Hi, we want a tracked toy moon rover of our own for the web shop. It's a little robot for children from three up: it wanders over a hard floor by itself, plays music, lights up, and keeps raising and lowering its head. No remote, so when it runs into a chair leg it has to find its own way out. The child picks disco, song, volume, function and English on the toy itself. It must look like a tracked rover from every side; whether the tracks do any work is up to you. Plan on 100,000 a year. It's a cheap toy, so cost wins most arguments.

With the head down it should fit a gift box of 195 x 130 x 150 mm inside, and weigh under 400 g with batteries. On a fresh set it should do 0.2 to 0.4 m/s, and the head should rise by at least 50 mm, or nobody will notice it in the video. It runs on three AA cells, 4.5 V; allow for cells up to 14.5 mm across and 50.5 mm long.

Parcels get thrown about and returns eat the margin. Most toys of this sort come back either "dead", because the batteries went in the wrong way, or with something snapped off. So a reversed battery mustn't do any harm. Children will hold the head while it moves, push it down and pull it up, and it should carry on afterwards. Count on 70 N of leaning on the roof, and the same 70 N pulled level at the head. It should also survive an 80 cm fall off a table with the batteries in. It has to pass EN 71 and EN 62115 for age three: nothing small that comes off, no batteries a child can get at, no pinched fingers.

## Design

**What the brief turns into**

The box leaves 150 mm of height with the head down, yet the head must rise 50 mm or more. Driving, escaping and lifting all run off 4.5 V in a cheap toy, so I look for one motor. The hard cases are a held head, a 70 N lean, a 70 N level pull at the head, and a fall with 70 g of cells inside.

**Four choices**

| Question | Option | Result |
|---|---|---|
| Drive | Two working tracks, a motor each | A second motor and gear train, and both motors stall at a wall unless something senses it. Rejected |
| | Hidden swivelling drive, dummy tracks | One motor, no sensor. Chosen |
| Lift | Sliding column | 63 mm between battery bay roof (z 31) and highest roof (z 94); a 50 mm stroke leaves 13 mm of guide. Rejected |
| | Folding two-link neck | A 72 mm link swinging 49° gives 2 × 72 × sin 24.5° = 60 mm. Chosen |
| Lift power | Second motor | Another motor, switch and lead pair. Rejected |
| | Worm on the drive's upright shaft | Two more gears. Chosen |
| Held head | Slipping clutch | Can't slip at the ends of the stroke, where crank and pushrod lie in line. Rejected |
| | Sprung pushrod | Gives both ways and springs back. Chosen |

**A drive that walks away from walls**

Two spur stages (10:30) and a crown stage (8:28) reduce the motor by 31.5. At 9,000 rpm the upright shaft turns at 286 rpm, and 20 mm tyres give 0.30 m/s. A mitre pair inside a round carrier turns the axle. The pair is a differential: when the wheels are blocked, the carrier walks round the shaft until they can drive off.

The carrier, 39.6 mm across, sits in a skirt under the nose. Skirt and tracks clear the floor by about 2 mm, which suits hard floors only. Two free 67 mm wheels carry the rear.

**A neck that folds into the roof**

The worm turns a 20-tooth wheel, so the head makes a cycle every 4.2 s. A crank of 6.2 mm radius and a pushrod of 96.1 mm rock a 15 mm lever on the lower neck. A guide link inside it keeps the upper neck nearly upright as it sinks into a well in the roof. The toy stands about 192 mm high raised and 132 mm lowered.

The worm's lead angle is about 5°, so the neck stays put when the power goes off. For packing, the factory switches off with the head down.

**When a child holds the head**

The pushrod is two acetal bars with a preloaded coil spring in their common window. Lifting takes about 2.3 N; the rod is rigid up to 7.7 N and reaches 17 N with the neck on a stop. A finger under the head therefore feels at most 17 × 15 / 72 = 3.5 N plus the weight of head and neck. The guide link is built the same way and gives at 15 N, about 1.5 N level at the eyes.

Past the springs, fins on the chassis stop the neck. A 70 N backward pull at the eyes folds the elbow onto its stop and then acts about 96 mm above the neck's root; the fins resist about 25 mm below it. That makes 70 × 96 / 25 = 269 N on the fins and about 340 N on the root pin. At the opening in each cheek of the neck stand, 170 N × 29 mm would give about 55 MPa in a 1.7 mm wall, past ABS's yield of about 45. The cheeks are therefore 2.5 mm thick there, which brings it down to about 38 MPa. That takes each cheek for one beam, though. The opening leaves two legs about 5.7 mm wide and 11 mm long, and each also bends by itself: 85 N × 5.5 mm adds about 35 MPa at its ends to about 26 MPa of plain pull or push, so about 60 MPa in all, still past yield. Without the opening the cheeks would see about 36 MPa, so it must be closed. Before release the neck's tail, elbow and pins, the head's lugs, the cheeks, the stand's foot, its four screws, their posts and the fins' footing must be worked out for the same pull, and all of them for a pull from any other side, or a child could break the neck off. None of that is in the model yet.

**What each axis needs and gets**

| Axis | Needs | Has |
|---|---|---|
| Drive axle | Tyres slip at about 13 mN·m (40% of 340 g, full grip, 10 mm radius) | 1 mN·m rated × 31.5 = 31.5 mN·m before losses |
| Turntable | Swivels when blocked | Reaction of the axle; greased acetal journals in ABS |
| Neck crank | 2.3 N × 6.2 mm = 14 mN·m; up to 90 with the head held | 1 × 31.5 × 20 = 630 mN·m; 126 if 80% is lost, or 74 with the tyres slipping, so a held head can take the motor past its rating; whether its fuse stays closed is to be tested |
| Head tilt, ±20° by hand | Holds its setting | Two squeezed O-rings; to be tested |

Shafts run in greased moulded holes.

**Pieces, materials and processes**

At 100,000 a year steel moulds pay, even with slides. Walls of mostly 1.0 to 1.1 mm keep the mass down; ribs from shell and chassis reach across the seam in turn to hold it in line.

| Pieces | Material | Process and what it asks |
|---|---|---|
| Shell, chassis, tracks, wheels, neck, head, gearbox | ABS | Injection moulded; draft, cored bosses, slides for side openings |
| Gears, worm, crank, links, carrier, axle caps | Acetal | Injection moulded; gates kept off the teeth |
| Lenses, nose window | Clear PS | Injection moulded, polished; gates hidden |
| Drive wheels; tyres | PP; TPE | Injection moulded; tyre stretched on by 2.5% |
| Shafts and pins | C10C wire, hard-drawn for the two axles | Cut or headed cold, knurled where pressed |
| Contacts | DC01 strip, nickel | Stamped; tongues bent over after fitting |
| Springs | Spring steel | Coiled |
| Keypad | Silicone | Pressed onto bought carbon pills |
| Boards | FR4 | Etched and drilled |

Bought: a 130 motor, a 29 mm speaker, slide switch, two resettable fuses, seven LEDs, a capacitor, plugs, O-rings, a nylon washer and 37 tapping screws. The main board's chip and transistors are bought too, but not drawn.

**Cells, currents and leads**

Three cells lie side by side between the rear wheels. Ribs beside each plus contact let a cell's pip through but not its flat end, and two transistors are to block reversed current. A 0.9 A fuse guards the supply; a 0.4 A fuse on the motor trips at a stall. Covers over the bridge contacts keep out anything that falls through the roof well.

The eye leads are gripped on the neck stand, make a loop for the swing, run through both links and end in a plug under the head. Forks on the chassis keep the leads off the crank. Motor, speaker and battery plugs each fit only their own header, so only lamps can change places.

**Putting it together, and opening it**

Gearbox, neck and head are built on the bench. The contacts go into the chassis from below, the rear axle from the side, and the other electrics, the gearbox and the neck from above; the shell drops over the neck and takes four screws from below. Then the head is plugged in and pinned on, and the tracks go on. Cemented sprockets hold plates over their screws, so a child can't pick them off, but neither can the pods be removed cleanly. The owner opens only the battery door, whose screw stays in it.

**Check against the brief**

| Target | Verdict |
|---|---|
| Box 195 × 130 × 150 | Met: 175 × 115 × 132, head level and down |
| Under 400 g | Met on estimate: 300 g budgeted; the drawn pieces point nearer 340 g |
| 0.2 to 0.4 m/s | Calculated 0.30 at 9,000 rpm; if that is the unloaded speed, a load of 1 of the motor's 4 mN·m leaves 0.22. To be measured |
| Head rises 50 mm | Met: 60 mm |
| Music, lights, five functions | Missed so far: speaker, seven LEDs and five rubber keys in the tail are there; the sound chip and its program are still to be worked out |
| Tracked from every side | Missed from behind: the rear wheels, 35 to 57.5 mm from the middle, hide the tracks at 34 to 52 mm. The tracks must reach the tail, unless the buyer, still to be asked, agrees to wheels there |
| Frees itself | To be tested, mainly carrier friction |
| AA cells, reversed cell harmless | Cells fit: 3 × 14.5 = 43.5 mm in 45, and 50.5 mm plus spring in 56.3. Ribs hold a reversed cell 0.6 mm off its contact; the transistors' circuit is still to be drawn and tested |
| Held head recovers | Springs return it; endurance, and whether the motor's fuse stays closed, to be tested |
| 70 N lean | To be tested. Over the rear axle, 20 mm off centre, one wheel takes 48 N at its outer tread, 18.6 mm from the bearing: about 340 MPa in the 3 mm axle. Over one drive wheel, 70 N × 3.9 mm makes about 350 MPa in the 2 mm axle. Soft heading wire would bend at that, so both axles are hard-drawn wire, ordered to yield at 500 MPa or more |
| 70 N pull at the head | Missed: in a backward pull at the eyes the neck stand's cheeks still yield beside their openings, which must be closed; its foot, its screws, their posts, the fins' footing, the neck and the head's lugs aren't worked out, nor is a pull from any other side |
| 80 cm fall | To be tested; ribs on the door carry the cells |
| EN 71, EN 62115 | To be tested: tyres and trim for pull, the screwed battery door, and the closing gaps at neck and head for fingers; 50 mm from the neck's root the rod's spring presses with up to 17 × 15 / 50 = 5 N |
| Cheap | Not costed; the piece count and the moulds with four or five slides are the risk |

The thin walls buy mass at the expense of stiffness, and the 2 mm floor clearance rules out carpet.

design.py (build123d, millimetres) builds the pieces and their assembly, and ends with product, the parts list, where each made piece names the folder of its shop programs. Its other words: bodies: what moves as one, the first standing still; joins: how the copies of a body hold; joints: a tree, each at 0 in the pose drawn; holds_by: the pair that keeps a setting, or hand, or load; stops: copies that meet at the end of a range; loops: pins that close a linkage; couples: gears, screws, belts and cables; rolls: how it runs on the floor; cables: drawn only; order: each copy with the way it comes from, and how far; show: about six seconds of the product at work; along: threaded on before the wire is fixed; yearly: how many are made in a year; spec: the ratings, loads, sizes and flows of such a product; drives: what moves each axis. Part 1 of 4:

FILE: design.py
"""Toy moon rover with a bump-and-go drive, a lifting head, lights and sound.

The nose points to -y, the rover's left side is +x, and y = 0 is the front of the tracks.
"""

import functools
import math

from build123d import *


# ---- Mouldings and fasteners
WALL, UNIT_WALL = 1.0, 1.1  # chassis and trim; neck, head, drive and flat covers
DRAFT = 1.0
RIB_DRAFT = 0.6
PLAY = 0.2  # clearance on a diameter that runs or is cemented
LINK_PLAY = 0.1  # in the joints that keep the head upright
PIN_GRIP = 0.03  # interference on a pin; its knurl stands 0.17 over the diameter, which makes 0.2
LEAD_IN = 0.3  # chamfer of bores and pin ends
SCREW_D, SCREW_HEAD_D, SCREW_HEAD_H = 2.3, 4.4, 1.9
PILOT_D, CLEAR_D, BOSS_D, SCREW_WELL_D = 1.9, 2.6, 4.6, 5.4
PIN_D, PIVOT_D = 2.0, 2.5  # shafts and gear pins; the pins of the neck
PIN_BORE, PIVOT_BORE = PIN_D + PLAY, PIVOT_D + LINK_PLAY
PIN_SEAT, PIVOT_SEAT = PIN_D - PIN_GRIP, PIVOT_D - PIN_GRIP

# ---- Body shell. Rows: y, half width at the base, waist (x, z), half width and height of the roof
LENGTH = 175
SHELL_WALL = 1.1
SHELL_BASE = 36
SHOULDER = 2.4
BODY_ROWS = [
    (2, 27.5, 24.4, 57, 21.2, 77.3),
    (25, 28.6, 25.0, 57, 21.9, 77.7),
    (50, 32.2, 27.0, 58, 23.4, 78.6),
    (69, 33.0, 29.2, 61, 24.7, 80.7),
    (84, 34.0, 31.5, 66, 26.0, 84.5),
    (97, 37.5, 36.0, 73, 27.5, 89.8),
    (113, 45.0, 44.0, 78, 27.5, 93.8),
    (131, 49.0, 48.5, 78, 27.0, 93.8),
    (149, 47.5, 47.0, 73, 25.5, 90.2),
    (163, 43.0, 42.5, 68, 23.0, 83.0),
    (178, 30.0, 29.5, 58, 17.0, 69.0),
]
BODY_SECTIONS = 23
SEAM = [(0, 37.5), (22, 37.5), (41, 45), (85, 49), (180, 49)]  # between shell and chassis
SHELL_TABS, CHASSIS_TABS, TAB_H = (44, 57, 73), (50, 82), 3  # ribs that reach across the seam in turn
TAIL_Z = SEAM[-1][1]
TAIL_LEAN = 10
NOSE_Y, NOSE_Z, NOSE_LEAN, NOSE_HALF = 5.8, SEAM[0][1], 15.5, 27.5
BROW_Y, BROW_Z, BROW_LEAN, BROW_HALF = 23.4, 69.7, 6, 22.9
SIDE_LEAN = 8.7
CORNER_R, BLEND_R = 4.8, 1.2
SILL_Z, SILL_BEVEL = 56, 0.5
DOUBLED_WALL = 2
WINDOW = [(-10, SILL_Z), (17, SILL_Z), (74, 64.4, 2.6), (66, 73.6), (25, BROW_Z), (-10, BROW_Z)]
GLASS_ROWS = [(53, 15.5, 21.9), (BROW_Z, 24.6, 21.1), (84, 26.1, 20.4)]  # z, front y, half width at the front
GLASS_SPLAY, GLASS_END, GLASS_TOP = 3.6, 75, 75.5
MARK_PITCH, MARK_W, MARK_TOP, MARK_BOTTOM = 14.4, 6.4, 48.8, 39.6
VENT_Y, VENT_W, VENT_H = (137, 148, 159), 3.4, 0.8
VENT_SPANS = [(75, 87), (73, 84), (68, 79)]
HOOD_FRONT, HOOD_REAR, HOOD_TOP, HOOD_OUT = 22.3, 38.5, 47.2, 31
FRONT_SCREW, FRONT_SCREW_Z = (21, 11.5), 34.3
REAR_SCREW, REAR_SCREW_Z = (27, 157), 64

# ---- Roof well and its trim
TRIM_HALF, TRIM_FRONT, TRIM_REAR, TRIM_T, TRIM_GAP = 15.5, 38, 162, 1.1, 0.08
WELL_HALF, WELL_FRONT, WELL_REAR, WELL_BOTTOM = 12.6, 51, 135, 67.5
PANEL_HALF, PANEL_FRONT, PANEL_TOP = 11.5, 43, 82
PANEL_KNOBS = [(-9, 2.2), (-3, 4), (3, 4), (9, 2.2)]  # x, diameter
TRIM_SCREWS = [(-6.5, 46.5), (6.5, 46.5)]
DECK_SCREW, DECK_SCREW_Z = (0, 156), 80.8

# ---- Chassis
CHASSIS_TOP = 74
CHASSIS_PLAN = [(27.3, 5.8, 5), (32.9, 90, 40), (32.9, 172.6, 6)]  # at CHASSIS_TOP
FLOOR_Z, NOSE_FLOOR_Z, STEP_Y = 14, 22, 62
CHIN_Y, CHIN_LEAN = 6.9, 15
LAMP_OUTLINE = [(15.8, 25, 0.8), (11.5, 32.2, 1.5)]
TURNTABLE_Y, SKIRT_D, SKIRT_Z = 41, 46, 2
GEARBOX_SCREW_X = 24.8
CHIN_RIBS, CHIN_RIB_PITCH = 5, 5
WIRE_CLIP, GUSSET_X, GUSSET_T = (25.2, 39.5), 18.5, 1.6  # x and z of the fork in each gusset
PRESS_HOLE_D = 5.4

# ---- Rear wheels and their arches
WIDTH = 115
WHEEL_Y, WHEEL_R, WHEEL_IN, WHEEL_OUT = 129.5, 33.5, 35, WIDTH / 2
TREAD_X, TREAD_RIBS, TREAD_W, TREAD_H, SIDEWALL_R = 53.5, 60, 1.7, 0.9, 28.5
LENS_R, LENS_X, LENS_TOP = 23, 55, 57.2
LENS_SEAT, WEB_X, SPOKES, SPOKE_RIB = 52.8, 49, 6, (9, 2.2)  # the web at the hub; depth of a rib there and at the rim
ARCH_R, FENDER_IN_R, FENDER_OUT = 37.3, 35.7, 54.5
FENDER_FRONT_Z, FENDER_REAR_Z, FENDER_TIP_Z = 24, 46, 64
REAR_AXLE_D, HUB_R, HUB_IN, HUB_OUT, CAP_L = 3, 3.2, 35.2, 50.8, 4
HUB_MIDDLE, HUB_LED_Z = (HUB_IN + HUB_OUT) / 2, WHEEL_R + 12

# ---- Track pods: the three corners as (y, z, radius)
TRACK_CORNERS = [(19.3, 21.3, 18.5), (70, 17, 14.2), (63.5, 43.2, 12.3)]
TRACK_IN, TRACK_OUT, TRACK_WALL_X = 34.3, 51.8, 35.3
CLEAT_IN, CLEAT_OUT, CLEAT_W, CLEAT_H, CLEATS = 36.3, 49.8, 4.6, 0.7, 23
PLATE_X = TRACK_OUT - UNIT_WALL
SPROCKET_T, SPROCKET_PEG_D, SPROCKET_PEG_L = 1.8, 4.6, 4.2
FRONT_SPROCKET_R, REAR_SPROCKET_R, SPROCKET_NOTCHES = 16, 11.8, 12
STANDOFF_D, STANDOFF_X = 19, 28.5
POD_PEGS, POD_PEG_D = [(24, 24.7), (76, 16.7), TRACK_CORNERS[2][:2]], 5  # two lie level with the chassis's floors, the third on a gusset
POD_RIBS, POD_RIB_H = [(125, 300), (0, 280), (125, 10)], 6  # their ways from each screw to the rim

# ---- Neck
ELBOW = (74.6, 108.8)
LOWER_L, LOWER_RISE = 72, 25
UPPER_L, UPPER_LEAN = 44, 5
NECK_R, UPPER_HALF, UPPER_FLAT, UPPER_TOP = 12.5, 7.7, 4, 5.3
UPPER_SPLIT = 0.5 - UPPER_FLAT  # between the upper neck and its cover
LOWER_R, CHEEK_R, FORK_IN, LOWER_HALF = 10.8, 11.8, 8, 10.6
CAP_D, CAP_T, CAP_SEAT_D, CAP_SEAT_H = 19.6, 1.1, 16.6, 1.3
UPPER_SLOT, UPPER_SLOT_W, UPPER_SLOT_H = [(2.3, 16.5), (2.3, 27.5)], 6.5, 2
UPPER_SCREW = (2.3, 22)
LOWER_SCREWS = [(-32, 5.6), (-11, 5.6)]
GUIDE_AT_ROOT, GUIDE_AT_ELBOW, GUIDE_HUB_D, GUIDE_BEARING, GUIDE_PEG_D = 6.8, 7, 4.4, 12, 3.2
FORK_FLOOR, FORK_ROOF, ELBOW_OPEN = 8.8, 22.5, 126  # where floor and roof end, from the elbow; the widest angle between the links
LEADS_X, NOTCH_TURN = 5.8, -20  # where the eye leads run
FRICTION_BORE, FRICTION_CORD, FRICTION_SEAT = 4, 1.5, 0.9
HEAD_TILT = 20
NECK_FOLD, OVERRUN = 60, 1  # degrees from the raised neck to its lower stop, and from the stroke's top to the upper one
STOP_X, STOP_Y, STOP_T, TAIL_DROP = 9, 126, 1.6, 27.5

# ---- Sprung links: two bars clasp each other, and a coil spring in the windows of both is squeezed by a push as by a pull
BAR_T, BAR_H, BAR_GAP, BAR_END = 2.4, 7.2, 0.05, 2
CLASP_L, CLASP_T, BARB = 4, 0.8, 0.4
LINK_SPRING_D = 4.6
ROD_WINDOW, ROD_WIRE, ROD_COILS, ROD_FREE = 37.5, 0.6, 32, 49.5  # 7.7 N as fitted, 17 N with the neck held on a stop
GUIDE_WINDOW, GUIDE_WIRE, GUIDE_COILS, GUIDE_FREE = 27, 0.7, 24, 36  # 15 N as fitted, 29 N with the elbow on a stop
GUIDE_MIDDLE, GUIDE_LIFT, GUIDE_TRAVEL = 30.5, 2.3, 7.6  # its window from the root's pin, and above the line of its pins

# ---- Head; z = 0 is level with its pivot
PIVOT_Y = 2
HEAD_HALF, HEAD_FRONT, CHIN_FRONT, HEAD_BEND_Y = 31.5, -37.2, -36.4, 24
EYE_Z, CORE_R, CORE_HALF, PLATE_T = 21.7, 11.7, 30.5, 1.1
CORE_FRONT, CORE_REAR, CORE_WALL = -30, 31, 1.5
BEZEL_LUG_HALF, BEZEL_LUG_L, BEZEL_LUG_H, BEZEL_TONGUE = 8, 1.5, 0.4, 2.5
GROOVES, GROOVE_PITCH, GROOVE_W, GROOVE_H = 20, 2.65, 1.3, 0.6
WINDOW_HALF, WINDOW_FRONT, WINDOW_REAR = 18.3, -26, 26  # in the core
CROWN_HALF, CROWN_FRONT, CROWN_REAR, CROWN_H = 18.5, -27.5, 10, 3.2
EYE_X, EYE_D, PUPIL_D, DOT_CIRCLE_D, DOTS = 13.2, 19.2, 10, 23.6, 24
BEZEL_STEP, BEZEL_BAND = 0.25, 2.8
LUG_HALF, PEDESTAL_Y = 11.7, 14.7
PIVOT_PIN_L, PUNCH_HOLE_D = 21, 1.3
HEAD_SCREWS, HEAD_SCREW_Z = [(0, -18), (0, 21.5)], 22
EYE_BOARD_Y = -28
HEAD_PLUG_Y, HEAD_PLUG_Z, HEAD_PLUG = PIVOT_Y + 5, 4, (4.4, 3.8, 10)  # 1.25 pitch, wire to wire

# ---- Gear train
MODULE, PINION_Z, WHEEL_Z = 0.5, 10, 30
CROWN_MODULE, LAST_PINION_Z, CROWN_Z, CROWN_HUB_D = 0.6, 8, 28, 3.8
PINION_SHIFT = 0.3
GEAR_CENTRES = MODULE * (PINION_Z + WHEEL_Z) / 2
MOTOR_AT, SECOND_AT, CRANK_AT = (23.2, 42), (TURNTABLE_Y, 48), (TURNTABLE_Y + 9.6, 36)
CROWN_PITCH_Z = SECOND_AT[1] - CROWN_MODULE * (LAST_PINION_Z / 2 + PINION_SHIFT)
WORM_MODULE, WORM_D, WORM_L, WORM_COLLAR, WORM_WHEEL_Z, WORM_WHEEL_W, WORM_HUB_L = 0.6, 7, 7.4, 0.1, 20, 4.6, 7
MITRE_MODULE, MITRE_Z, MITRE_BACK = 0.75, 15, 7.3
CRANK_R, CRANK_TURN, ROD_L, LEVER_R = 6.2, 212, 96.1, 15
CRANK_IN, ROD_X, ROD_PIN_D, ROD_SHANK_D, ROD_SHANK_L = -11.3, -15.6, 3, 2.4, 3
CRANK_OUT, LEVER_OUT, ROD_JOURNAL_L = ROD_X + 0.15, ROD_X + BAR_T + 0.15, BAR_T + 0.3

# ---- Gearbox
BOX_FLOOR = NOSE_FLOOR_Z + WALL
BOX_OUTLINE = [(30, BOX_FLOOR, 3), (56, BOX_FLOOR, 3), (60.2, 30, 4), (60.2, 42, 6), (48, 58.3, 8), (35, 58.3, 8), (23, 49, 3)]
FOOT_Z, FOOT_T = BOX_FLOOR + 0.26, 2.9
BOX_RIGHT, PARTITION_X, LID_X = -11, 9.9, 16.7
BOX_SCREWS = [((25.3, 27), (27.5, 29)), ((29.7, 58), (31.5, 55.5)), ((61.4, 26.4), (58.5, 28))]  # screw, and where its lug meets the wall
LID_SCREWS = [(21.5, 49.8), (51.5, 29)]
JOURNAL_D, JOURNAL_TIP_D, JOURNAL_TOP = 5.4, 4.4, 31.5
FLANGE_D, FLANGE_Z = 7.4, BOX_FLOOR + UNIT_WALL + 0.2
BEARING_RIBS = [(30.3, 7.5, JOURNAL_TIP_D + PLAY), (40, 6.4, CROWN_HUB_D + PLAY)]  # underside, width, bore
BEARING_T, WORM_FOOT, WORM_TOP = 1.1, JOURNAL_TOP + 0.3, BEARING_RIBS[1][0] - 0.1
VENT_NOTCH_H, VENT_NOTCH_L = 12, (6.5, 11)  # its reach into the left half and the right
MOTOR_D, MOTOR_FLATS, MOTOR_L, MOTOR_BOSS_D, MOTOR_SHAFT = 20.4, 15.4, 25.1, 6.15, 11.8  # 130 frame
MOTOR_TAG = (1.7, 7.6)  # its upper solder tag from the axis; the lower one lies opposite

# ---- Turntable
CARRIER_D, CARRIER_Z, CARRIER_TOP, CARRIER_WALL = 39.6, 2.6, 22, 0.9
TYRE_R, TYRE_BORE, TYRE_X, TYRE_W = 10, 16.6, 10.2, 3.8
AXLE_RIB_X, CARRIER_SCREW_Y = 8.2, 12

# ---- Neck stand
STAND_Z, STAND_HALF, STAND_FRONT, STAND_REAR, STAND_FOOT_T = 38, 19, 131.2, 151.8, 2.8
STAND_SCREWS = [(x, y) for x in (-23.8, 23.8) for y in (134.4, 148.6)]
STAND_BOSS_X, GRIP_TOP = STAND_HALF + 3, 54

# ---- Electrics
CELL_D, CELL_L, CELL_PITCH, CELL_Z = 14.3, 50.3, 14.8, 22.7  # IEC LR6 (AA)
BAY_HALF, BAY_FRONT, BAY_REAR, BAY_TOP = 22.5, 102, 159.3, 30.2
CONTACT_T, CONTACT_W, CONTACT_H, TONGUE_W = 0.3, 5.8, 12.4, 3.2
CROSSBAR_H, GUARD_GAP, GUARD_H = 2.6, 6.5, 0.6
BRIDGE_REACH, TAG_REACH, TAG_HOLE_D, TAG_HOLE_BACK = 1.6, 4.4, 1, 1.6
CONTACT_FRONT, CONTACT_REAR = BAY_FRONT + 0.2, BAY_REAR - 0.2
CELL_ENDS = (CONTACT_FRONT + CONTACT_T, CONTACT_REAR - CONTACT_T)
SPRING_D, SPRING_WIRE, SPRING_COILS, SPRING_FREE = 4.8, 0.5, 5, 9
SPRING_L = CONTACT_REAR - CONTACT_FRONT - 2 * CONTACT_T - CELL_L
DOOR_TAB_X, DOOR_TAB_W, DOOR_TAB_GAP, DOOR_GAP, DOOR_SCREW_Y = CELL_PITCH / 2, 5.8, 0.15, 0.35, 163.6
DOOR_Z, DOOR_WASHER_D, DOOR_WASHER_T = FLOOR_Z + WALL - UNIT_WALL, 5, 0.5
DOOR_TONGUE_W, DOOR_PAD_Z, DOOR_RIB_H = 20, DOOR_Z - UNIT_WALL, 4.4
SPEAKER_Y, SPEAKER_D, SPEAKER_H, STRAP_X, STRAP_Z = 83, 29, 5, 19.5, 21.2
SWITCH_AT, SWITCH_EARS, SWITCH_Z, SWITCH_TRAVEL = (27.2, 113), 15, 21, 2.4
BOARD_T, BOARD_Y, BOARD_HALF, BOARD_BOTTOM, BOARD_TOP = 1.0, 167, 25, 24, 48.8
KEYS, KEY_PITCH, KEY_Z, KEY_D = 5, 8.6, 31, 5.6
KEY_TRAVEL, KEY_WEB, PILL_D, PILL_T, PILL_PROUD = 0.8, 0.45, 3, 0.5, 0.2
PLUGS = ("right hub", "motor", "speaker", "nose", "eyes", "battery", "left hub")
PLUG_PITCH, PLUG_Z, PLUG_L, PLUG_PINS = 5.8, 43.6, 8, 2  # JST PH
OTHER_SERIES = {"motor": (2.5, 8), "speaker": (1.5, 5.6)}  # JST EH and ZH: pitch and mated height
LIKE_PLUGS = [name for name in PLUGS if name not in ("battery", *OTHER_SERIES)]
LAMP_BOARD_T, NOSE_BOARD_Y, NOSE_BOARD_HALF, NOSE_BOARD_H = 1.0, 17.8, 15, 7.6
NOSE_LED_PITCH, NOSE_LED_Z, LEAD_PITCH, LEAD_HOLE_D = 8.5, 28.2, 2.54, 0.9
NOSE_PADS, EYE_PADS = [(12, 2.4), (12, 5.2)], [(5.8, -2.5), (-5.8, -2.5)]
EYE_BOARD_HALF, EYE_BOARD_H = 19, 11
WIRE_D = 0.9


def tan(degrees):
    return math.tan(math.radians(degrees))


def polar(centre, radius, degrees):
    return centre[0] + radius * math.cos(math.radians(degrees)), centre[1] + radius * math.sin(math.radians(degrees))


def bearing(a, b):
    """The direction from a to b, in degrees."""
    return math.degrees(math.atan2(b[1] - a[1], b[0] - a[0]))


def turned_by(point, degrees):
    return polar((0, 0), math.hypot(*point), bearing((0, 0), point) + degrees)


def meet(a, reach_a, b, reach_b):
    """The point at those distances from a and b, on the right of the way from a to b."""
    span = math.dist(a, b)
    return polar(a, reach_a, bearing(a, b) - math.degrees(math.acos((reach_a**2 + span**2 - reach_b**2) / (2 * reach_a * span))))


# ---- Pivots of the neck's linkage, as (y, z)
ROOT = polar(ELBOW, LOWER_L, -LOWER_RISE)
HEAD_PIVOT = polar(ELBOW, UPPER_L, 90 + UPPER_LEAN)
GUIDE_ROOT, GUIDE_TIP = polar(ROOT, GUIDE_AT_ROOT, -90), polar(ELBOW, GUIDE_AT_ELBOW, -90)
GUIDE_L = math.dist(GUIDE_ROOT, GUIDE_TIP)
CRANK_PIN = polar(CRANK_AT, CRANK_R, CRANK_TURN)
LEVER_PIN = meet(CRANK_PIN, ROD_L, ROOT, LEVER_R)
LEVER_TURN = bearing(ROOT, LEVER_PIN)
# From its top, the crank dips the neck by 49 degrees, which leaves the head 5 above the roof at full tilt
NECK_UP = bearing(ROOT, meet(CRANK_AT, ROD_L - CRANK_R, ROOT, LEVER_R)) - LEVER_TURN
RISE_AT_TOP, RISE_AT_REST = LOWER_RISE - NECK_UP + OVERRUN, LOWER_RISE - NECK_FOLD
FIRST_AT = meet(MOTOR_AT, GEAR_CENTRES, SECOND_AT, GEAR_CENTRES)


# ---- Sketches and features. A sketch for axis X lies in (y, z), for Y in (x, z), for Z in (x, y).
PLANES = {"X": Plane.YZ, "Y": Plane.XZ, "Z": Plane.XY}
SIDES = (1, -1)


def outline(corners):
    """A polygon; a third number rounds that corner."""
    with BuildSketch() as sketch:
        Polygon(*[c[:2] for c in corners], align=None)
        for c in corners:
            if len(c) > 2 and c[2] > 0:
                fillet(sketch.vertices().sort_by_distance((c[0], c[1], 0))[0], c[2])
    return sketch.face()


def symmetric(half):
    return outline([*half, *[(-c[0], *c[1:]) for c in reversed(half)]])


def rect(u0, u1, v0, v1, radius=0):
    (u0, u1), (v0, v1) = sorted((u0, u1)), sorted((v0, v1))
    return outline([(u0, v0, radius), (u1, v0, radius), (u1, v1, radius), (u0, v1, radius)])


def slot(a, b, width):
    with BuildSketch() as sketch:
        with Locations(((a[0] + b[0]) / 2, (a[1] + b[1]) / 2)):
            SlotCenterToCenter(math.dist(a, b), width, rotation=bearing(a, b))
    return sketch.face()


def belt(circles):
    """The outline that a band takes round circles (u, v, radius), given anticlockwise."""
    pairs = list(zip(circles, [*circles[1:], circles[0]]))
    normals = [bearing(a, b) - math.degrees(math.acos((a[2] - b[2]) / math.dist(a[:2], b[:2]))) for a, b in pairs]
    with BuildSketch() as sketch:
        with BuildLine():
            for k, (a, b) in enumerate(pairs):
                CenterArc(a[:2], a[2], normals[k - 1], (normals[k] - normals[k - 1]) % 360)
                Line(polar(a, a[2], normals[k]), polar(b, b[2], normals[k]))
        make_face()
    return sketch.face()


def inset(face, by):
    return Face(face.outer_wire().offset_2d(-by, kind=Kind.INTERSECTION)) if by else face


def placed(solid, axis, start, end):
    way = -1 if axis == "Y" else 1
    return PLANES[axis].offset(start * way).location * (solid if (end - start) * way > 0 else solid.mirror(Plane.XY))


def prism(face, axis, start, end, draft=0):
    """The sketch drawn along an axis from start to end, narrowing by the draft."""
    face, way = face if face.normal_at().Z > 0 else -face, (0, 0, abs(end - start))
    return placed(Solid.extrude_taper(face, way, draft) if draft else Solid.extrude(face, way), axis, start, end)


def peg(axis, at, start, end, d, draft=0):
    length = abs(end - start)
    solid = Solid.make_cone(d / 2, d / 2 - length * tan(draft), length) if draft else Solid.make_cylinder(d / 2, length)
    return placed(Pos(*at) * solid, axis, start, end)


def turned(profile, axis="Z", at=(0, 0)):
    """A profile of (radius, level) corners, revolved about an axis."""
    solid = Solid.revolve(Plane.XZ * outline(profile), 360, Axis.Z)
    return placed(Pos(*at) * solid, axis, 0, 1)


def pad(face, axis, start, end, draft=0):
    add(prism(face, axis, start, end, draft))


def pocket(face, axis, start, end, draft=0):
    add(prism(face, axis, start, end, draft), mode=Mode.SUBTRACT)


def bosses(axis, places, start, end, d, draft=0):
    add([peg(axis, at, start, end, d, draft) for at in places])


def holes(axis, places, start, end, d, draft=0):
    add([peg(axis, at, start, end, d, draft) for at in places], mode=Mode.SUBTRACT)


def pilots(axis, places, mouth, end):
    """Cored holes in which tapping screws form their thread."""
    holes(axis, places, mouth, end, PILOT_D, RIB_DRAFT)


def lead_in(axis, at, mouth, inward, d):
    """A chamfer at a bore's mouth; inward is 1 or -1 along the axis."""
    holes(axis, [at], mouth, mouth + inward * LEAD_IN, d + 2 * LEAD_IN, 45)


def cut(solids):
    add(solids, mode=Mode.SUBTRACT)


def keep(solid):
    add(solid, mode=Mode.INTERSECT)


def pair(at):
    return [(side * at[0], at[1]) for side in SIDES]


def twins(solid):
    return [solid, solid.mirror(Plane.YZ)]


def ring_of(solid, count, axis=Axis.Z):
    return [solid.rotate(axis, 360 * k / count) for k in range(count)]


# ---- Body
def body_row(y):
    """The row at y, on smooth curves through BODY_ROWS."""
    rows = BODY_ROWS
    k = min(max(sum(r[0] <= y for r in rows) - 1, 0), len(rows) - 2)
    step = rows[k + 1][0] - rows[k][0]
    t = (y - rows[k][0]) / step

    def rise(i, j):
        before, after = rows[max(i - 1, 0)], rows[min(i + 1, len(rows) - 1)]
        return step * (after[j] - before[j]) / (after[0] - before[0])

    weights = ((1 + 2 * t) * (1 - t) ** 2, t * (1 - t) ** 2, t * t * (3 - 2 * t), t * t * (t - 1))
    return [sum(w * v for w, v in zip(weights, (rows[k][j], rise(k, j), rows[k + 1][j], rise(k + 1, j)))) for j in range(1, 6)]


def body_stations():
    first, last = BODY_ROWS[0][0], BODY_ROWS[-1][0]
    return [first + (last - first) * k / (BODY_SECTIONS - 1) for k in range(BODY_SECTIONS)]


def body_section(y, depth):
    """The body's outline across y, that deep under the skin: bowed sides, round shoulders and a flat roof."""
    def corners(at):
        base, waist_x, waist_z, roof_x, roof_z = body_row(at)
        return [Vector(base, y, SHELL_BASE), Vector(waist_x, y, waist_z), Vector(roof_x, y, roof_z), Vector(0, y, roof_z)]

    here, ahead = corners(y), corners(y + 1)
    normals = [Vector(b.Z - a.Z, 0, a.X - b.X).normalized() for a, b in zip(here, here[1:])]
    points = []
    for k in range(3):
        before, after = normals[max(k - 1, 0)], normals[k]
        flare = (ahead[k] - here[k]).dot((before + after).normalized())
        points.append(here[k] - (before + after) * (depth * math.hypot(1, flare) / (1 + before.dot(after))))
    base, waist, corner = points
    base -= Vector(0, 0, max(depth, 0))
    round_by = SHOULDER - depth / 2
    side_top, roof_edge = corner + (waist - corner).normalized() * round_by, corner - Vector(round_by, 0, 0)
    flip = lambda p: Vector(-p.X, p.Y, p.Z)
    return Wire([Edge.make_bezier(base, waist, side_top), Edge.make_bezier(side_top, corner, roof_edge), Edge.make_line(roof_edge, flip(roof_edge)),
                 Edge.make_bezier(flip(roof_edge), flip(corner), flip(side_top)), Edge.make_bezier(flip(side_top), flip(waist), flip(base)), Edge.make_line(flip(base), base)])


@functools.cache
def body_loft(depth):
    return Solid.make_loft([body_section(y, depth) for y in body_stations()])


def tier(front, at_z, lean, half, z0, z1, depth=0):
    """All that lies behind a leaning front with rounded corners."""
    def plan(z):
        y, x, r = front + (z - at_z) * tan(lean) + depth / math.cos(math.radians(lean)), half - (z - at_z) * tan(SIDE_LEAN) - depth, CORNER_R - depth
        return Pos(0, 0, z) * symmetric([(x - 0.6, y, r), (x + 3, y + 16), (70, y + 30), (70, LENGTH + 30)]).outer_wire()

    return Solid.make_loft([plan(z0), plan(z1)], ruled=True)


def tail(depth=0):
    """All that lies behind the tail's flat."""
    y = lambda z: LENGTH - depth - (z - TAIL_Z) * tan(TAIL_LEAN)
    return prism(outline([(y(30), 30), (LENGTH + 20, 30), (LENGTH + 20, 100), (y(100), 100)]), "X", -60, 60)


def glass_room(depth=0, end=GLASS_END + 10):
    """The room that the windscreen's outside encloses."""
    def plan(z, front, half):
        y = front + depth * 1.15
        return Pos(0, 0, z) * symmetric([(half - depth, y, 3.5 - depth), (half - depth + (end - y) * tan(GLASS_SPLAY), end)]).outer_wire()

    return Solid.make_loft([plan(*row) for row in GLASS_ROWS], ruled=True)


def under_sill(drop):
    """The line under the window's lower edge, from the nose to the windscreen's end."""
    (y0, z0), (y1, z1), (y2, z2, _) = WINDOW[:3]
    return [(y0, z0 - drop), (y1, z1 - drop), (GLASS_END, z1 - drop + (z2 - z1) * (GLASS_END - y1) / (y2 - y1))]


def below_seam(arch_r, half=80):
    with BuildPart() as below:
        pad(outline([(-40, SEAM[0][1]), *SEAM[1:-1], (LENGTH + 40, TAIL_Z), (LENGTH + 40, -40), (-40, -40)]), "X", -half, half)
        bosses("X", [(WHEEL_Y, WHEEL_R)], -half, half, 2 * arch_r)
    return below.part


def mark(x, grow=0):
    half = MARK_W / 2 + grow
    return outline([(x - half, MARK_BOTTOM - grow, half - 0.2), (x + half, MARK_BOTTOM - grow, half - 0.2), (x + half, MARK_TOP + grow, 0.4), (x - half, MARK_TOP + grow, 0.4)])


def well_opening():
    return rect(-WELL_HALF - WALL - 0.4, WELL_HALF + WALL + 0.4, WELL_FRONT - WALL - 0.4, DECK_SCREW[1] - 6, 1.5)


def pod_hoods(depth=0):
    """The small hoods over the pods' front mounts."""
    top, low = HOOD_TOP - depth, SHELL_BASE - depth
    side = outline([(HOOD_FRONT - 0.8 + depth, low), (HOOD_FRONT + depth, top, 4 - depth), (HOOD_REAR - depth, top, 1.5 - depth), (HOOD_REAR + 0.8 - depth, low)])
    end = outline([(22, low - 1), (HOOD_OUT + 1.5 - depth, low - 1), (HOOD_OUT - depth, top + 0.3, 2 - depth), (22, top + 0.3)])
    return twins((prism(side, "X", 20, 40) & prism(end, "Y", 0, 60)).solid())


@functools.cache
def shell_skin():
    with BuildPart() as skin:
        add(body_loft(0))
        split_z = (SILL_Z + BROW_Z) / 2
        keep(tier(NOSE_Y, NOSE_Z, NOSE_LEAN, NOSE_HALF, 30, split_z).fuse(tier(BROW_Y, BROW_Z, BROW_LEAN, BROW_HALF, split_z, 100)))
        fillet(skin.edges().sort_by_distance((0, BROW_Y, body_row(BROW_Y)[4]))[0], BLEND_R)
        cut(tail())
        add(pod_hoods())
        for y, (low, high) in zip(VENT_Y, VENT_SPANS):
            rib = body_loft(-VENT_H) & prism(slot((y, low + VENT_W / 2), (y, high - VENT_W / 2), VENT_W + 0.6), "X", 20, 55, DRAFT)
            add(twins(rib.solid()))
    return skin.part


@functools.cache
def shell_room():
    with BuildPart() as room:
        add(body_loft(SHELL_WALL))
        keep(tier(NOSE_Y, NOSE_Z, NOSE_LEAN, NOSE_HALF, 30, 100, SHELL_WALL))
        cut(tail(SHELL_WALL))
        add(pod_hoods(SHELL_WALL))
        # The sill and the windscreen's seat
        cut(prism(outline([*under_sill(SHELL_WALL), (GLASS_END + 1, 100), (WINDOW[0][0], 100)]), "X", -50, 50) - glass_room())
        # The wall is doubled round the window's rear corner
        y, z, _ = WINDOW[2]
        cut(prism(outline([(y - 8, z - 7), (y + 6, z - 7), (y + 7, 100), (y - 9, 100)]), "X", -50, 50) - body_loft(DOUBLED_WALL) - glass_room())
        # Screw posts, pads under the trim's screws, and two ribs that keep the main board down
        holes("Z", pair(FRONT_SCREW), FRONT_SCREW_Z, SILL_Z, BOSS_D, -RIB_DRAFT)
        holes("Z", pair(REAR_SCREW), REAR_SCREW_Z, 95, BOSS_D - 0.2, -RIB_DRAFT)
        holes("Z", TRIM_SCREWS, GLASS_TOP, 80, BOSS_D + 2 * WALL + 0.4, -DRAFT)
        holes("Z", [DECK_SCREW], DECK_SCREW_Z, 95, BOSS_D + 2 * WALL + 0.4, -DRAFT)
        cut(twins(prism(rect(12, 13.7, BOARD_Y - 1, LENGTH + 2), "Z", 85, TAIL_Z, RIB_DRAFT)))
    return room.part


def window_opening():
    """The left half of the window, with draft for the slide that forms it."""
    return prism(inset(outline(WINDOW), 0.25), "X", 0, 70, -RIB_DRAFT)


def seam_at(y):
    """The chassis's inner face at its rim, as (x, z)."""
    between = lambda rows: next(a + (b - a) * (y - y0) / (y1 - y0) for (y0, a), (y1, b) in zip(rows, rows[1:]) if y <= y1)
    z = between(SEAM)
    return between([(row[1], row[0]) for row in CHASSIS_PLAN]) - WALL - (CHASSIS_TOP - z) * tan(DRAFT), z


def shell_tab(y):
    """A rib that hangs inside the chassis's wall, with a lead-in."""
    x, z = seam_at(y)
    rib = prism(rect(x - 2.2, x + 3, y - 0.55, y + 0.55), "Z", z + 13, z - TAB_H, RIB_DRAFT) & body_loft(SHELL_WALL / 2)
    return (rib - prism(outline([(x - 1.1, z - TAB_H - 0.2), (x - 0.15, z - 1), (x - 0.1, z + 0.3), (x + 5, z + 0.3), (x + 5, z - TAB_H - 0.2)]), "Y", y - 1, y + 1)).solid()


def make_body_shell():
    with BuildPart() as shell:
        add(shell_skin())
        cut(shell_room())
        cut(below_seam(ARCH_R))
        bosses("Z", pair(FRONT_SCREW), FRONT_SCREW_Z, NOSE_Z, BOSS_D, -RIB_DRAFT)
        add([twin for y in SHELL_TABS for twin in twins(shell_tab(y))])
        cut(twins(window_opening()))
        bevel = Pos(NOSE_Y + (SILL_Z - NOSE_Z) * tan(NOSE_LEAN), SILL_Z - SILL_BEVEL) * outline([(-1, -1), (2, 2), (-1, 2)])
        pocket(bevel, "X", -NOSE_HALF, NOSE_HALF)
        pocket(well_opening(), "Z", 72, 100)
        holes("Z", TRIM_SCREWS, 72, 100, BOSS_D + 0.4, -RIB_DRAFT)
        holes("Z", [DECK_SCREW], DECK_SCREW_Z - 1, 100, BOSS_D + 0.4, -RIB_DRAFT)
        cut([prism(mark(k * MARK_PITCH), "Y", 0, 14) for k in (-1, 0, 1)])
        pilots("Z", pair(FRONT_SCREW), FRONT_SCREW_Z, FRONT_SCREW_Z + 11)
        pilots("Z", pair(REAR_SCREW), REAR_SCREW_Z, REAR_SCREW_Z + 13)
    return shell.part


def make_windscreen():
    with BuildPart() as screen:
        add(glass_room(0.1))
        keep(prism(outline([*under_sill(SHELL_WALL), (GLASS_END - 0.3, GLASS_TOP), (0, GLASS_TOP)]), "X", -50, 50))
        # A roof plate in front of the well takes the screws
        plate = prism(rect(-40, 40, 0, WELL_FRONT - WALL - 0.6), "Z", GLASS_TOP - WALL, GLASS_TOP + 1)
        cut(glass_room(0.1 + WALL, GLASS_END + 15) - plate)
        pocket(rect(-18.5, 18.5, 28, TRIM_SCREWS[0][1] - 4, 2), "Z", GLASS_TOP - 2, GLASS_TOP + 1)
        holes("Z", TRIM_SCREWS, GLASS_TOP - 2, GLASS_TOP + 1, CLEAR_D)
    return screen.part


def leaning_slab(y, at_z, lean, t, z0, z1, half):
    """A plate across the rover, whose front passes through (y, at_z)."""
    front = lambda z: y + (z - at_z) * tan(lean)
    return prism(outline([(front(z0), z0), (front(z0) + t, z0), (front(z1) + t, z1), (front(z1), z1)]), "X", -half, half)


def make_nose_insert():
    through = SHELL_WALL / math.cos(math.radians(NOSE_LEAN))
    slab = lambda y, t: leaning_slab(y, NOSE_Z, NOSE_LEAN, t, MARK_BOTTOM - 1, MARK_TOP + 1.2, MARK_PITCH + MARK_W / 2 + 0.5)
    with BuildPart() as insert:
        add(slab(NOSE_Y + through, WALL))
        add([slab(NOSE_Y, through + 0.5) & prism(mark(k * MARK_PITCH, -0.03), "Y", 0, 14) for k in (-1, 0, 1)])
    return insert.part


def roof_band(low, high):
    """The side view of what lies between two heights above the roof."""
    ys = body_stations()
    with BuildSketch() as band:
        with BuildLine():
            under, over = (Spline(*[(y, body_row(y)[4] + lift) for y in ys]) for lift in (low, high))
            Line(under @ 0, over @ 0)
            Line(under @ 1, over @ 1)
        make_face()
    return band.face()


def well_room(grow=0):
    return prism(inset(rect(-WELL_HALF, WELL_HALF, WELL_FRONT - 0.2, WELL_REAR, 1), -grow), "Z", 100, 55, 0.55)


def well_side():
    """The side view of the well's walls, which leave room for the neck's root."""
    return outline([(40, WELL_BOTTOM), (90, WELL_BOTTOM, 8), (125, 82, 4), (WELL_REAR - 5, 100), (40, 100)])


def make_well_trim():
    with BuildPart() as trim:
        pad(roof_band(TRIM_GAP, TRIM_T), "X", -20, 20)
        keep(prism(rect(-TRIM_HALF, TRIM_HALF, TRIM_FRONT, TRIM_REAR, 2.5), "Z", 70, 100))
        # The well's walls
        walls = prism(rect(-WELL_HALF - WALL, WELL_HALF + WALL, WELL_FRONT - WALL - 0.2, WELL_REAR + 3, 1.5), "Z", 100, 55, 0.55)
        walls &= prism(well_side(), "X", -20, 20)
        add(walls & prism(roof_band(-45, TRIM_T / 2), "X", -20, 20))
        # The instrument panel, hollow underneath
        pad(rect(-PANEL_HALF, PANEL_HALF, PANEL_FRONT, WELL_FRONT + 1, 1.5), "Z", 78.8, PANEL_TOP, 8)
        pocket(rect(-PANEL_HALF + 1.3, PANEL_HALF - 1.3, PANEL_FRONT + 1.2, WELL_FRONT - 1.3, 0.8), "Z", 77, PANEL_TOP - WALL, 5)
        for x, d in PANEL_KNOBS:
            bosses("Z", [(x, (PANEL_FRONT + WELL_FRONT) / 2)], PANEL_TOP, PANEL_TOP + 0.9, d, 15)
        holes("Z", [(x, (PANEL_FRONT + WELL_FRONT) / 2) for x, d in PANEL_KNOBS if d > 3], PANEL_TOP + 0.9, PANEL_TOP + 0.5, 1.8, 20)
        cut(well_room())
        # Screw bosses
        bosses("Z", TRIM_SCREWS, PANEL_TOP - 0.5, GLASS_TOP + 0.1, BOSS_D + 0.1, RIB_DRAFT)
        add(peg("Z", DECK_SCREW, DECK_SCREW_Z + 0.1, 95, BOSS_D, -RIB_DRAFT) & prism(roof_band(-20, TRIM_T / 2), "X", -20, 20))
        pilots("Z", TRIM_SCREWS, GLASS_TOP, PANEL_TOP - 1)
        pilots("Z", [DECK_SCREW], DECK_SCREW_Z, DECK_SCREW_Z + 6.5)
    return trim.part


# ---- Chassis
def chassis_x(z, depth=0):
    """The half width of the chassis between the rear wheels."""
    return CHASSIS_PLAN[-1][0] - depth - (CHASSIS_TOP - z) * tan(DRAFT)


def chassis_rear(z, depth=0):
    return CHASSIS_PLAN[-1][1] - depth - (CHASSIS_TOP - z) * tan(DRAFT)


@functools.cache
def chassis_tub(depth):
    """The chassis that deep under its outside, open upward."""
    chin = lambda z: CHIN_Y + depth * 1.04 + (NOSE_Z - z) * tan(CHIN_LEAN)
    front, rear = NOSE_FLOOR_Z + depth, FLOOR_Z + depth
    with BuildPart() as tub:
        pad(inset(symmetric(CHASSIS_PLAN), depth), "Z", CHASSIS_TOP, 10, DRAFT)
        keep(prism(outline([(chin(80), 80), (chin(front), front, 2 - depth), (STEP_Y + depth * 0.7, front, 1 + depth), (STEP_Y + 3 + depth * 0.7, rear, 2 - depth), (LENGTH + 5, rear), (LENGTH + 5, 80)]), "X", -40, 40))
    return tub.part


def fender():
    root, rim = chassis_x(FLOOR_Z) - 0.3, FENDER_IN_R + 0.25
    with BuildPart() as band:
        add(turned([(FENDER_IN_R, root), (ARCH_R - 0.2, root), (ARCH_R - 0.3, 43), (rim + 0.9, FENDER_OUT, 0.6), (rim, FENDER_OUT)], "X", (WHEEL_Y, WHEEL_R)))
        front = [(25, FENDER_FRONT_Z - 0.5), (FENDER_OUT + 0.1, FENDER_FRONT_Z + 1, 8), (FENDER_OUT + 0.5, FENDER_FRONT_Z + 14)]
        rear = [(25, FENDER_REAR_Z - 0.5), (44, FENDER_REAR_Z + 0.5, 5), (FENDER_OUT + 0.5, FENDER_TIP_Z)]
        for edge, end in ((front, 80), (rear, LENGTH)):
            pocket(outline([*edge, (65, edge[-1][1]), (65, -10), (25, -10)]), "Y", WHEEL_Y, end)
    return band.part


def bay(depth):
    """The battery bay for 3 AA cells side by side; a negative depth gives its outside."""
    return prism(rect(-BAY_HALF + depth, BAY_HALF - depth, BAY_FRONT + depth, BAY_REAR - depth, 0.8 - depth), "Z", FLOOR_Z - 0.01 * (depth >= 0), BAY_TOP - depth, RIB_DRAFT)


def door_tongue(grow):
    half = DOOR_TONGUE_W / 2 + grow
    return rect(-half, half, BAY_REAR - 4, DOOR_SCREW_Y + 3.5 + grow, 2 + grow)


def door_slots():
    return twins(prism(rect(DOOR_TAB_X - DOOR_TAB_W / 2 - 0.3, DOOR_TAB_X + DOOR_TAB_W / 2 + 0.3, BAY_FRONT - WALL - 0.15, BAY_FRONT + 1), "Z", FLOOR_Z - 1, FLOOR_Z + WALL + 1.8, DRAFT))


def tongue_places():
    """Where the contacts' tongues pass the bay's roof."""
    return [(k * CELL_PITCH, y) for k in (-1, 0, 1) for y in (CONTACT_FRONT + CONTACT_T / 2, CONTACT_REAR - CONTACT_T / 2)]


def cell_guard(x, end):
    """Two ribs stand proud of a plus contact: a cell's pip passes between them, its flat base does not."""
    wall, way = ((BAY_FRONT, 1), (BAY_REAR, -1))[end]
    face = CELL_ENDS[end] + way * (GUARD_H + 0.08)
    return [prism(rect(x + side * (GUARD_GAP / 2 - 0.08), x + side * (GUARD_GAP / 2 + 1.1), wall - way * 0.4, face), "Z", BAY_TOP, CELL_Z - 3.2, RIB_DRAFT) for side in SIDES]


def key_places():
    return [((k - (KEYS - 1) / 2) * KEY_PITCH, KEY_Z) for k in range(KEYS)]


def board_guide(half, y, t, seat, top, floor):
    """A grooved post that takes one edge of an upright board."""
    post = prism(rect(half - 1.6, half + 1.6, y - 1.6, y + t + 1.6), "Z", floor, top, RIB_DRAFT)
    return post - prism(rect(half - 4, half + 0.15 + (top - seat) * tan(0.55), y - 0.02 - (top - seat) * tan(0.55), y + t + 0.02 + (top - seat) * tan(0.55)), "Z", top, seat, 0.55)


def screw_wells(grow=0, reach=0):
    (x, y), r = REAR_SCREW, SCREW_WELL_D / 2 + grow
    rear = outline([(x - r, y - r, r - 0.1), (x + r + 0.4 + reach, y - r, 0.8), (x + r + 0.4 + reach, y + r, 0.8), (x - r, y + r, r - 0.1)])
    return [*twins(peg("Z", FRONT_SCREW, FRONT_SCREW_Z - WALL + grow, 10, 2 * r, -RIB_DRAFT)), *twins(prism(rear, "Z", REAR_SCREW_Z - WALL + grow, 10, -RIB_DRAFT))]


def arch_windows():
    """Three windows in each side wall, behind the wheel."""
    shapes = ([(-6.5, 3, 2), (-6.5, 30.5, 2), (-22, 22.5, 8), (-31, 3, 2)], [(6.5, 3, 2), (21.5, 3, 2), (21.5, 23, 3), (6.5, 30.5, 2)], [(7, -14, 2), (21.5, -14, 2), (21.5, -3, 2), (7, -3, 2)])
    return [Pos(WHEEL_Y, WHEEL_R) * outline(shape) for shape in shapes]


def neck_stop():
    """A fin on the bay's roof. A neck that is pushed down lies on its slope; the tail of one that is pulled up meets its back."""
    slope = lambda y: ROOT[1] + (ROOT[0] - y) * tan(RISE_AT_REST) - (LOWER_R - STOP_X * tan(DRAFT)) / math.cos(math.radians(RISE_AT_REST))
    front, rear = BAY_FRONT + 3.5, STOP_Y + (ROOT[1] - TAIL_DROP - BAY_TOP) * tan(RIB_DRAFT)
    fin = prism(rect(STOP_X - STOP_T / 2 - 0.1, STOP_X + STOP_T / 2 + 0.1, front, rear), "Z", BAY_TOP + WALL, ROOT[1], RIB_DRAFT)
    return (fin & prism(outline([(front, 0), (rear, 0), (rear, slope(rear)), (front, slope(front))]), "X", 0, 20)).solid()


def chassis_tab(y, t, floor, foot=None):
    """A rib on the side wall that rises inside the shell, with a lead-in; a foot makes a gusset of it."""
    x, z = seam_at(y)
    rise = [(foot, floor), (WIRE_CLIP[0] - 1.7, WIRE_CLIP[1] + 2.5), (x - 2.7, WIRE_CLIP[1] + 2.5)] if foot else [(x - 2.7, floor)]
    side = outline([*rise, (x - 2.3, z + TAB_H), (x - 1.3, z + TAB_H), (x - 0.3, z + 0.5), (x - 0.15, z - 0.3), (x + 0.5, z - 0.3), (x, floor)])
    return (prism(rect(0, 40, y - t / 2, y + t / 2), "Z", floor, z + TAB_H, 0.55) & prism(side, "Y", y - t, y + t) & chassis_tub(WALL / 2)).solid()


def gusset():
    """It backs the pod's upper peg, and its fork keeps the leads off the crank."""
    (x, z), y = WIRE_CLIP, POD_PEGS[2][0]
    fork = prism(rect(x - WIRE_D / 2 - 0.1, x + WIRE_D / 2 + 0.1, y - 2, y + 2), "Z", z + 3, z - 1.2, RIB_DRAFT)
    return (chassis_tab(y, GUSSET_T, BOX_FLOOR - 7, GUSSET_X) - fork).solid()

def make_chassis():
    floor, roof, skirt = FLOOR_Z + WALL, BAY_TOP + WALL, (0, TURNTABLE_Y)
    switch_screws = [(SWITCH_AT[0], SWITCH_AT[1] + side * SWITCH_EARS / 2) for side in SIDES]
    with BuildPart() as chassis:
        add(chassis_tub(0))
        keep(below_seam(ARCH_R - 0.2))
        # Wheel arches, and a ledge that closes the tail
        add(twins(fender()))
        add((shell_skin() & prism(rect(-45, 45, WHEEL_Y + 30, LENGTH), "Z", TAIL_Z - WALL, TAIL_Z)) - peg("X", (WHEEL_Y, WHEEL_R), -60, 60, 2 * FENDER_IN_R + 1.2))
        # Pegs for the pods, bearings for the rear axle and sockets for the hub lamps
        for side in SIDES:
            bosses("X", POD_PEGS, side * TRACK_WALL_X, side * 27, POD_PEG_D, -RIB_DRAFT)
            bosses("X", [(WHEEL_Y, WHEEL_R)], side * 31, side * (HUB_IN - 0.3), REAR_AXLE_D + 4, DRAFT)
            bosses("X", [(WHEEL_Y, HUB_LED_Z)], side * 31, side * 35, 7.6, DRAFT)
        cut(chassis_tub(WALL))
        for side in SIDES:
            pilots("X", POD_PEGS, side * TRACK_WALL_X, side * (TRACK_WALL_X - 5.8))
        holes("X", [(WHEEL_Y, WHEEL_R)], -40, 40, REAR_AXLE_D + PLAY)
        holes("X", [(WHEEL_Y, HUB_LED_Z)], -40, 40, 5 + PLAY)
        cut([prism(window, "X", -34, 34) for window in arch_windows()])
        holes("X", [CRANK_PIN], -34, -25, PRESS_HOLE_D)  # for the ram that presses the crank's pin in; the right pod covers it
        # The turntable's skirt, with the gearbox's screw bosses
        add(turned([(0, BOX_FLOOR), (SKIRT_D / 2, BOX_FLOOR), (SKIRT_D / 2 - (BOX_FLOOR - SKIRT_Z) * tan(DRAFT), SKIRT_Z, 0.7), (0, SKIRT_Z)], "Z", skirt))
        add(twins(prism(slot((GEARBOX_SCREW_X - 3, TURNTABLE_Y), (GEARBOX_SCREW_X, TURNTABLE_Y), BOSS_D), "Z", FOOT_Z, BOX_FLOOR - 7.4, DRAFT)))
        holes("Z", [skirt], FOOT_Z, SKIRT_Z, SKIRT_D - 2 * WALL, DRAFT)
        pilots("Z", pair((GEARBOX_SCREW_X, TURNTABLE_Y)), FOOT_Z, BOX_FLOOR - 6.4)
        # Ribs under the chin, the nose lamp's opening and the guides of its board
        chin = CHIN_Y + (NOSE_Z - NOSE_FLOOR_Z) * tan(CHIN_LEAN)
        add([prism(slot((x, chin + 1.4), (x, chin + 5), 1.6), "Z", NOSE_FLOOR_Z + 0.5, NOSE_FLOOR_Z - 0.8, 10) for x in ((k - (CHIN_RIBS - 1) / 2) * CHIN_RIB_PITCH for k in range(CHIN_RIBS))])
        pocket(symmetric(LAMP_OUTLINE), "Y", 0, 14)
        add(twins(board_guide(NOSE_BOARD_HALF, NOSE_BOARD_Y, LAMP_BOARD_T, BOX_FLOOR, BOX_FLOOR + 7, BOX_FLOOR)))
        # The battery bay, with seats for the door's tabs, its screw and the contacts
        add(bay(-WALL))
        pad(door_tongue(0.2 + WALL), "Z", floor, floor + WALL + DOOR_WASHER_T)
        pad(slot((0, BAY_REAR), (0, DOOR_SCREW_Y), BOSS_D), "Z", floor, floor + 8.6, RIB_DRAFT)
        bosses("Z", STAND_SCREWS, floor, STAND_Z, BOSS_D + 0.4, RIB_DRAFT)
        cut(bay(0))
        pocket(door_tongue(0.2), "Z", FLOOR_Z - 1, floor)
        holes("Z", [(0, DOOR_SCREW_Y)], floor, floor + DOOR_WASHER_T, DOOR_WASHER_D + 0.4)
        pilots("Z", [(0, DOOR_SCREW_Y)], floor + DOOR_WASHER_T, floor + 7.6)
        cut(door_slots())
        cut([prism(slot((k * CELL_PITCH, STOP_Y + 6), (k * CELL_PITCH, BAY_REAR - 9), 8), "Z", BAY_TOP - 0.1, roof + 0.1) for k in (-1, 0, 1)])
        add(twins(prism(rect(CELL_PITCH / 2 - 0.6, CELL_PITCH / 2 + 0.6, BAY_FRONT + 10, BAY_REAR - 10), "Z", BAY_TOP, BAY_TOP - 3, 2)))
        cut([prism(rect(x - TONGUE_W / 2 - 0.15, x + TONGUE_W / 2 + 0.15, y - CONTACT_T / 2 - 0.15, y + CONTACT_T / 2 + 0.15), "Z", BAY_TOP - 0.1, BAY_TOP + 2) for x, y in tongue_places()])
        add([rib for k, end in ((1, 0), (0, 1), (-1, 0)) for rib in cell_guard(k * CELL_PITCH, end)])
        # Spigots for the neck stand, the neck's stops with their cross rib, the gussets and the ribs at the seam
        bosses("Z", STAND_SCREWS, STAND_Z, STAND_Z + 0.8, 4)
        pilots("Z", STAND_SCREWS, STAND_Z + 0.8, roof + 0.5)
        add(twins(neck_stop()))
        pad(rect(-BAY_HALF - 0.6, BAY_HALF + 0.6, STOP_Y - 2.4, STOP_Y - 1.1), "Z", roof, roof + 8, RIB_DRAFT)
        add([twin for rib in (gusset(), *[chassis_tab(y, 1.4, BOX_FLOOR if y < STEP_Y else floor) for y in CHASSIS_TABS]) for twin in twins(rib)])
        # The speaker's seat and grille
        add(peg("Z", (0, SPEAKER_Y), floor, floor + 2, SPEAKER_D + 2.4) - peg("Z", (0, SPEAKER_Y), floor, floor + 3, SPEAKER_D + 0.3))
        cut([prism(slot((x, SPEAKER_Y - reach), (x, SPEAKER_Y + reach), 1.8), "Z", FLOOR_Z - 1, floor + 1) for k, reach in enumerate((10, 9, 6)) for x in {4 * k, -4 * k}])
        bosses("Z", pair((STRAP_X, SPEAKER_Y)), floor, STRAP_Z, BOSS_D, RIB_DRAFT)
        pilots("Z", pair((STRAP_X, SPEAKER_Y)), STRAP_Z, floor)
        # The power switch's posts and slot
        bosses("Z", switch_screws, floor, SWITCH_Z, BOSS_D - 0.2, RIB_DRAFT)
        pilots("Z", switch_screws, SWITCH_Z, floor - 0.2)
        pocket(rect(SWITCH_AT[0] - 1.9, SWITCH_AT[0] + 1.9, SWITCH_AT[1] - 3.2, SWITCH_AT[1] + 3.2, 0.5), "Z", FLOOR_Z - 1, floor + 1)
        # The main board's guides and the keys' holes
        add(twins(board_guide(BOARD_HALF, BOARD_Y, BOARD_T, BOARD_BOTTOM, BOARD_BOTTOM + 14, floor)))
        add(twins(prism(rect(BOARD_HALF - 1.6, BOARD_HALF + 1.6, BOARD_Y + BOARD_T + 1, LENGTH), "Z", floor, BOARD_BOTTOM + 14, RIB_DRAFT) & chassis_tub(WALL / 2)))
        holes("Y", key_places(), chassis_rear(KEY_Z, WALL) - 1, LENGTH, KEY_D + 0.6)
        # Wells for the shell's screws; the rear ones lean on the side walls
        add([well & chassis_tub(WALL / 2) for well in screw_wells(WALL, 3)])
        cut(screw_wells())
        for at, top in ((FRONT_SCREW, FRONT_SCREW_Z), (REAR_SCREW, REAR_SCREW_Z)):
            bosses("Z", pair(at), top, top + 1.2, SCREW_WELL_D + 1.6, RIB_DRAFT)  # a cup leads the shell's post in
            holes("Z", pair(at), top, top + 1.2, BOSS_D + 0.1, -12)
            holes("Z", pair(at), top - 2, top + 1, CLEAR_D)
    return chassis.part


def make_nose_window():
    through = WALL * 1.04
    (wide, low, _), (_, high, _) = LAMP_OUTLINE
    slab = lambda y, t: leaning_slab(y, NOSE_Z, -CHIN_LEAN, t, low - 0.9, high + 1.2, wide + 0.4)
    with BuildPart() as window:
        add(slab(CHIN_Y + through, 1))
        add(slab(CHIN_Y, through + 0.5) & prism(inset(symmetric(LAMP_OUTLINE), 0.03), "Y", 0, 16))
    return window.part


def make_battery_door():
    top = FLOOR_Z + WALL
    with BuildPart() as door:
        pad(rect(-BAY_HALF + 0.25, BAY_HALF - 0.25, BAY_FRONT + DOOR_GAP, BAY_REAR - 0.25, 1), "Z", DOOR_Z, top)
        pad(door_tongue(0), "Z", DOOR_Z, top)
        # Ribs between and beside the cells carry them in a drop, and a band across the back leads the load into the tongue
        for x, high in ((CELL_PITCH / 2, DOOR_RIB_H), (BAY_HALF - 0.9, 2.2)):
            add(twins(prism(rect(x - 0.5, x + 0.5, BAY_FRONT + 2.5, BAY_REAR - 1.4), "Z", top, top + high, RIB_DRAFT)))
        pad(rect(-BAY_HALF + 0.25, BAY_HALF - 0.25, BAY_REAR - 6, BAY_REAR - 0.25, 1), "Z", DOOR_Z, DOOR_PAD_Z)
        pad(door_tongue(0), "Z", DOOR_Z, DOOR_PAD_Z)
        # Two tabs hook over the floor
        hook = Pos(BAY_FRONT, top) * outline([(1.7, 0), (1.5, 1.3), (-2.8, 1.3), (-2.8, DOOR_TAB_GAP), (DOOR_GAP, DOOR_TAB_GAP), (DOOR_GAP, 0)])
        add(twins(prism(hook, "X", DOOR_TAB_X - DOOR_TAB_W / 2, DOOR_TAB_X + DOOR_TAB_W / 2)))
        holes("Z", [(0, DOOR_SCREW_Y)], DOOR_PAD_Z, top, CLEAR_D)
    return door.part


# ---- Track pods
def track_outline(depth=0):
    return belt([(y, z, r - depth) for y, z, r in TRACK_CORNERS])


def notched_disc(at, radius):
    with BuildSketch() as disc:
        with Locations(at):
            Circle(radius)
            with PolarLocations(radius, SPROCKET_NOTCHES, 15):
                SlotOverall(5, 1.4, mode=Mode.SUBTRACT)
    return disc.face()


def make_left_track():
    centres = [c[:2] for c in TRACK_CORNERS[:2]]
    path, floor = track_outline().outer_wire(), TRACK_WALL_X + WALL
    with BuildPart() as track:
        pad(track_outline(), "X", CLEAT_OUT, TRACK_IN, RIB_DRAFT)
        pad(track_outline(), "X", CLEAT_OUT, TRACK_OUT, DRAFT)
        cleat = rect(-CLEAT_W / 2, CLEAT_W / 2, -CLEAT_H, CLEAT_H)
        places = [(path.position_at(k / CLEATS), path.tangent_at(k / CLEATS)) for k in range(CLEATS)]
        add([prism(Location((p.X, p.Y), bearing((0, 0), (t.X, t.Y))) * cleat, "X", CLEAT_OUT, CLEAT_IN, RIB_DRAFT) for p, t in places])
        pocket(track_outline(WALL), "X", TRACK_OUT, floor, RIB_DRAFT)
        pocket(track_outline(WALL + 0.2), "X", TRACK_IN, TRACK_WALL_X)
        # The inner face carries a sprocket and an axle housing in relief
        pad(notched_disc(centres[0], FRONT_SPROCKET_R), "X", TRACK_WALL_X, TRACK_IN + 0.2)
        holes("X", centres[:1], TRACK_IN, TRACK_WALL_X, STANDOFF_D - 1)
        cut(peg("X", centres[0], floor, TRACK_WALL_X + 0.2, 2 * FRONT_SPROCKET_R - 6.6) - peg("X", centres[0], floor, TRACK_IN, STANDOFF_D + 0.4))
        add(peg("X", centres[0], TRACK_WALL_X, STANDOFF_X, STANDOFF_D, DRAFT) - peg("X", centres[0], STANDOFF_X, TRACK_WALL_X, STANDOFF_D - 2 * WALL, DRAFT))
        pocket(outline([(36.5, 5.5, 2), (61, 5.5, 2), (61, 25, 2), (70, 29.5, 2), (56, 36, 2), (53, 45, 2), (33, 34, 2), (37.5, 24, 2)]), "X", TRACK_IN, floor)  # a window that faces the chassis
        # Sockets for the chassis's pegs and the sprockets'. Each screw stands in a ribbed well; the upper one's reaches the plate
        inside = prism(track_outline(WALL / 2), "X", TRACK_IN, TRACK_OUT)
        for at, ways, top in zip(POD_PEGS, POD_RIBS, (floor + POD_RIB_H, floor + POD_RIB_H, PLATE_X)):
            add([prism(slot(at, polar(at, 30, way), WALL), "X", TRACK_WALL_X + 0.1, floor + POD_RIB_H, RIB_DRAFT) & inside for way in ways])
            bosses("X", [at], floor, top, SCREW_WELL_D + 1.8, RIB_DRAFT)
        bosses("X", centres, floor, PLATE_X, SPROCKET_PEG_D + 2.4, RIB_DRAFT)
        holes("X", centres, PLATE_X, floor, SPROCKET_PEG_D + PLAY, RIB_DRAFT)
        holes("X", POD_PEGS, PLATE_X, floor, SCREW_WELL_D - 0.4, RIB_DRAFT)
        bosses("X", POD_PEGS, TRACK_WALL_X, TRACK_WALL_X - 2, POD_PEG_D + 2.4)
        holes("X", POD_PEGS, TRACK_WALL_X - 2, TRACK_WALL_X, POD_PEG_D + 0.2)
        holes("X", POD_PEGS, TRACK_IN, floor, CLEAR_D)
    return track.part


def make_right_track():
    return mirror(make_left_track(), Plane.YZ)
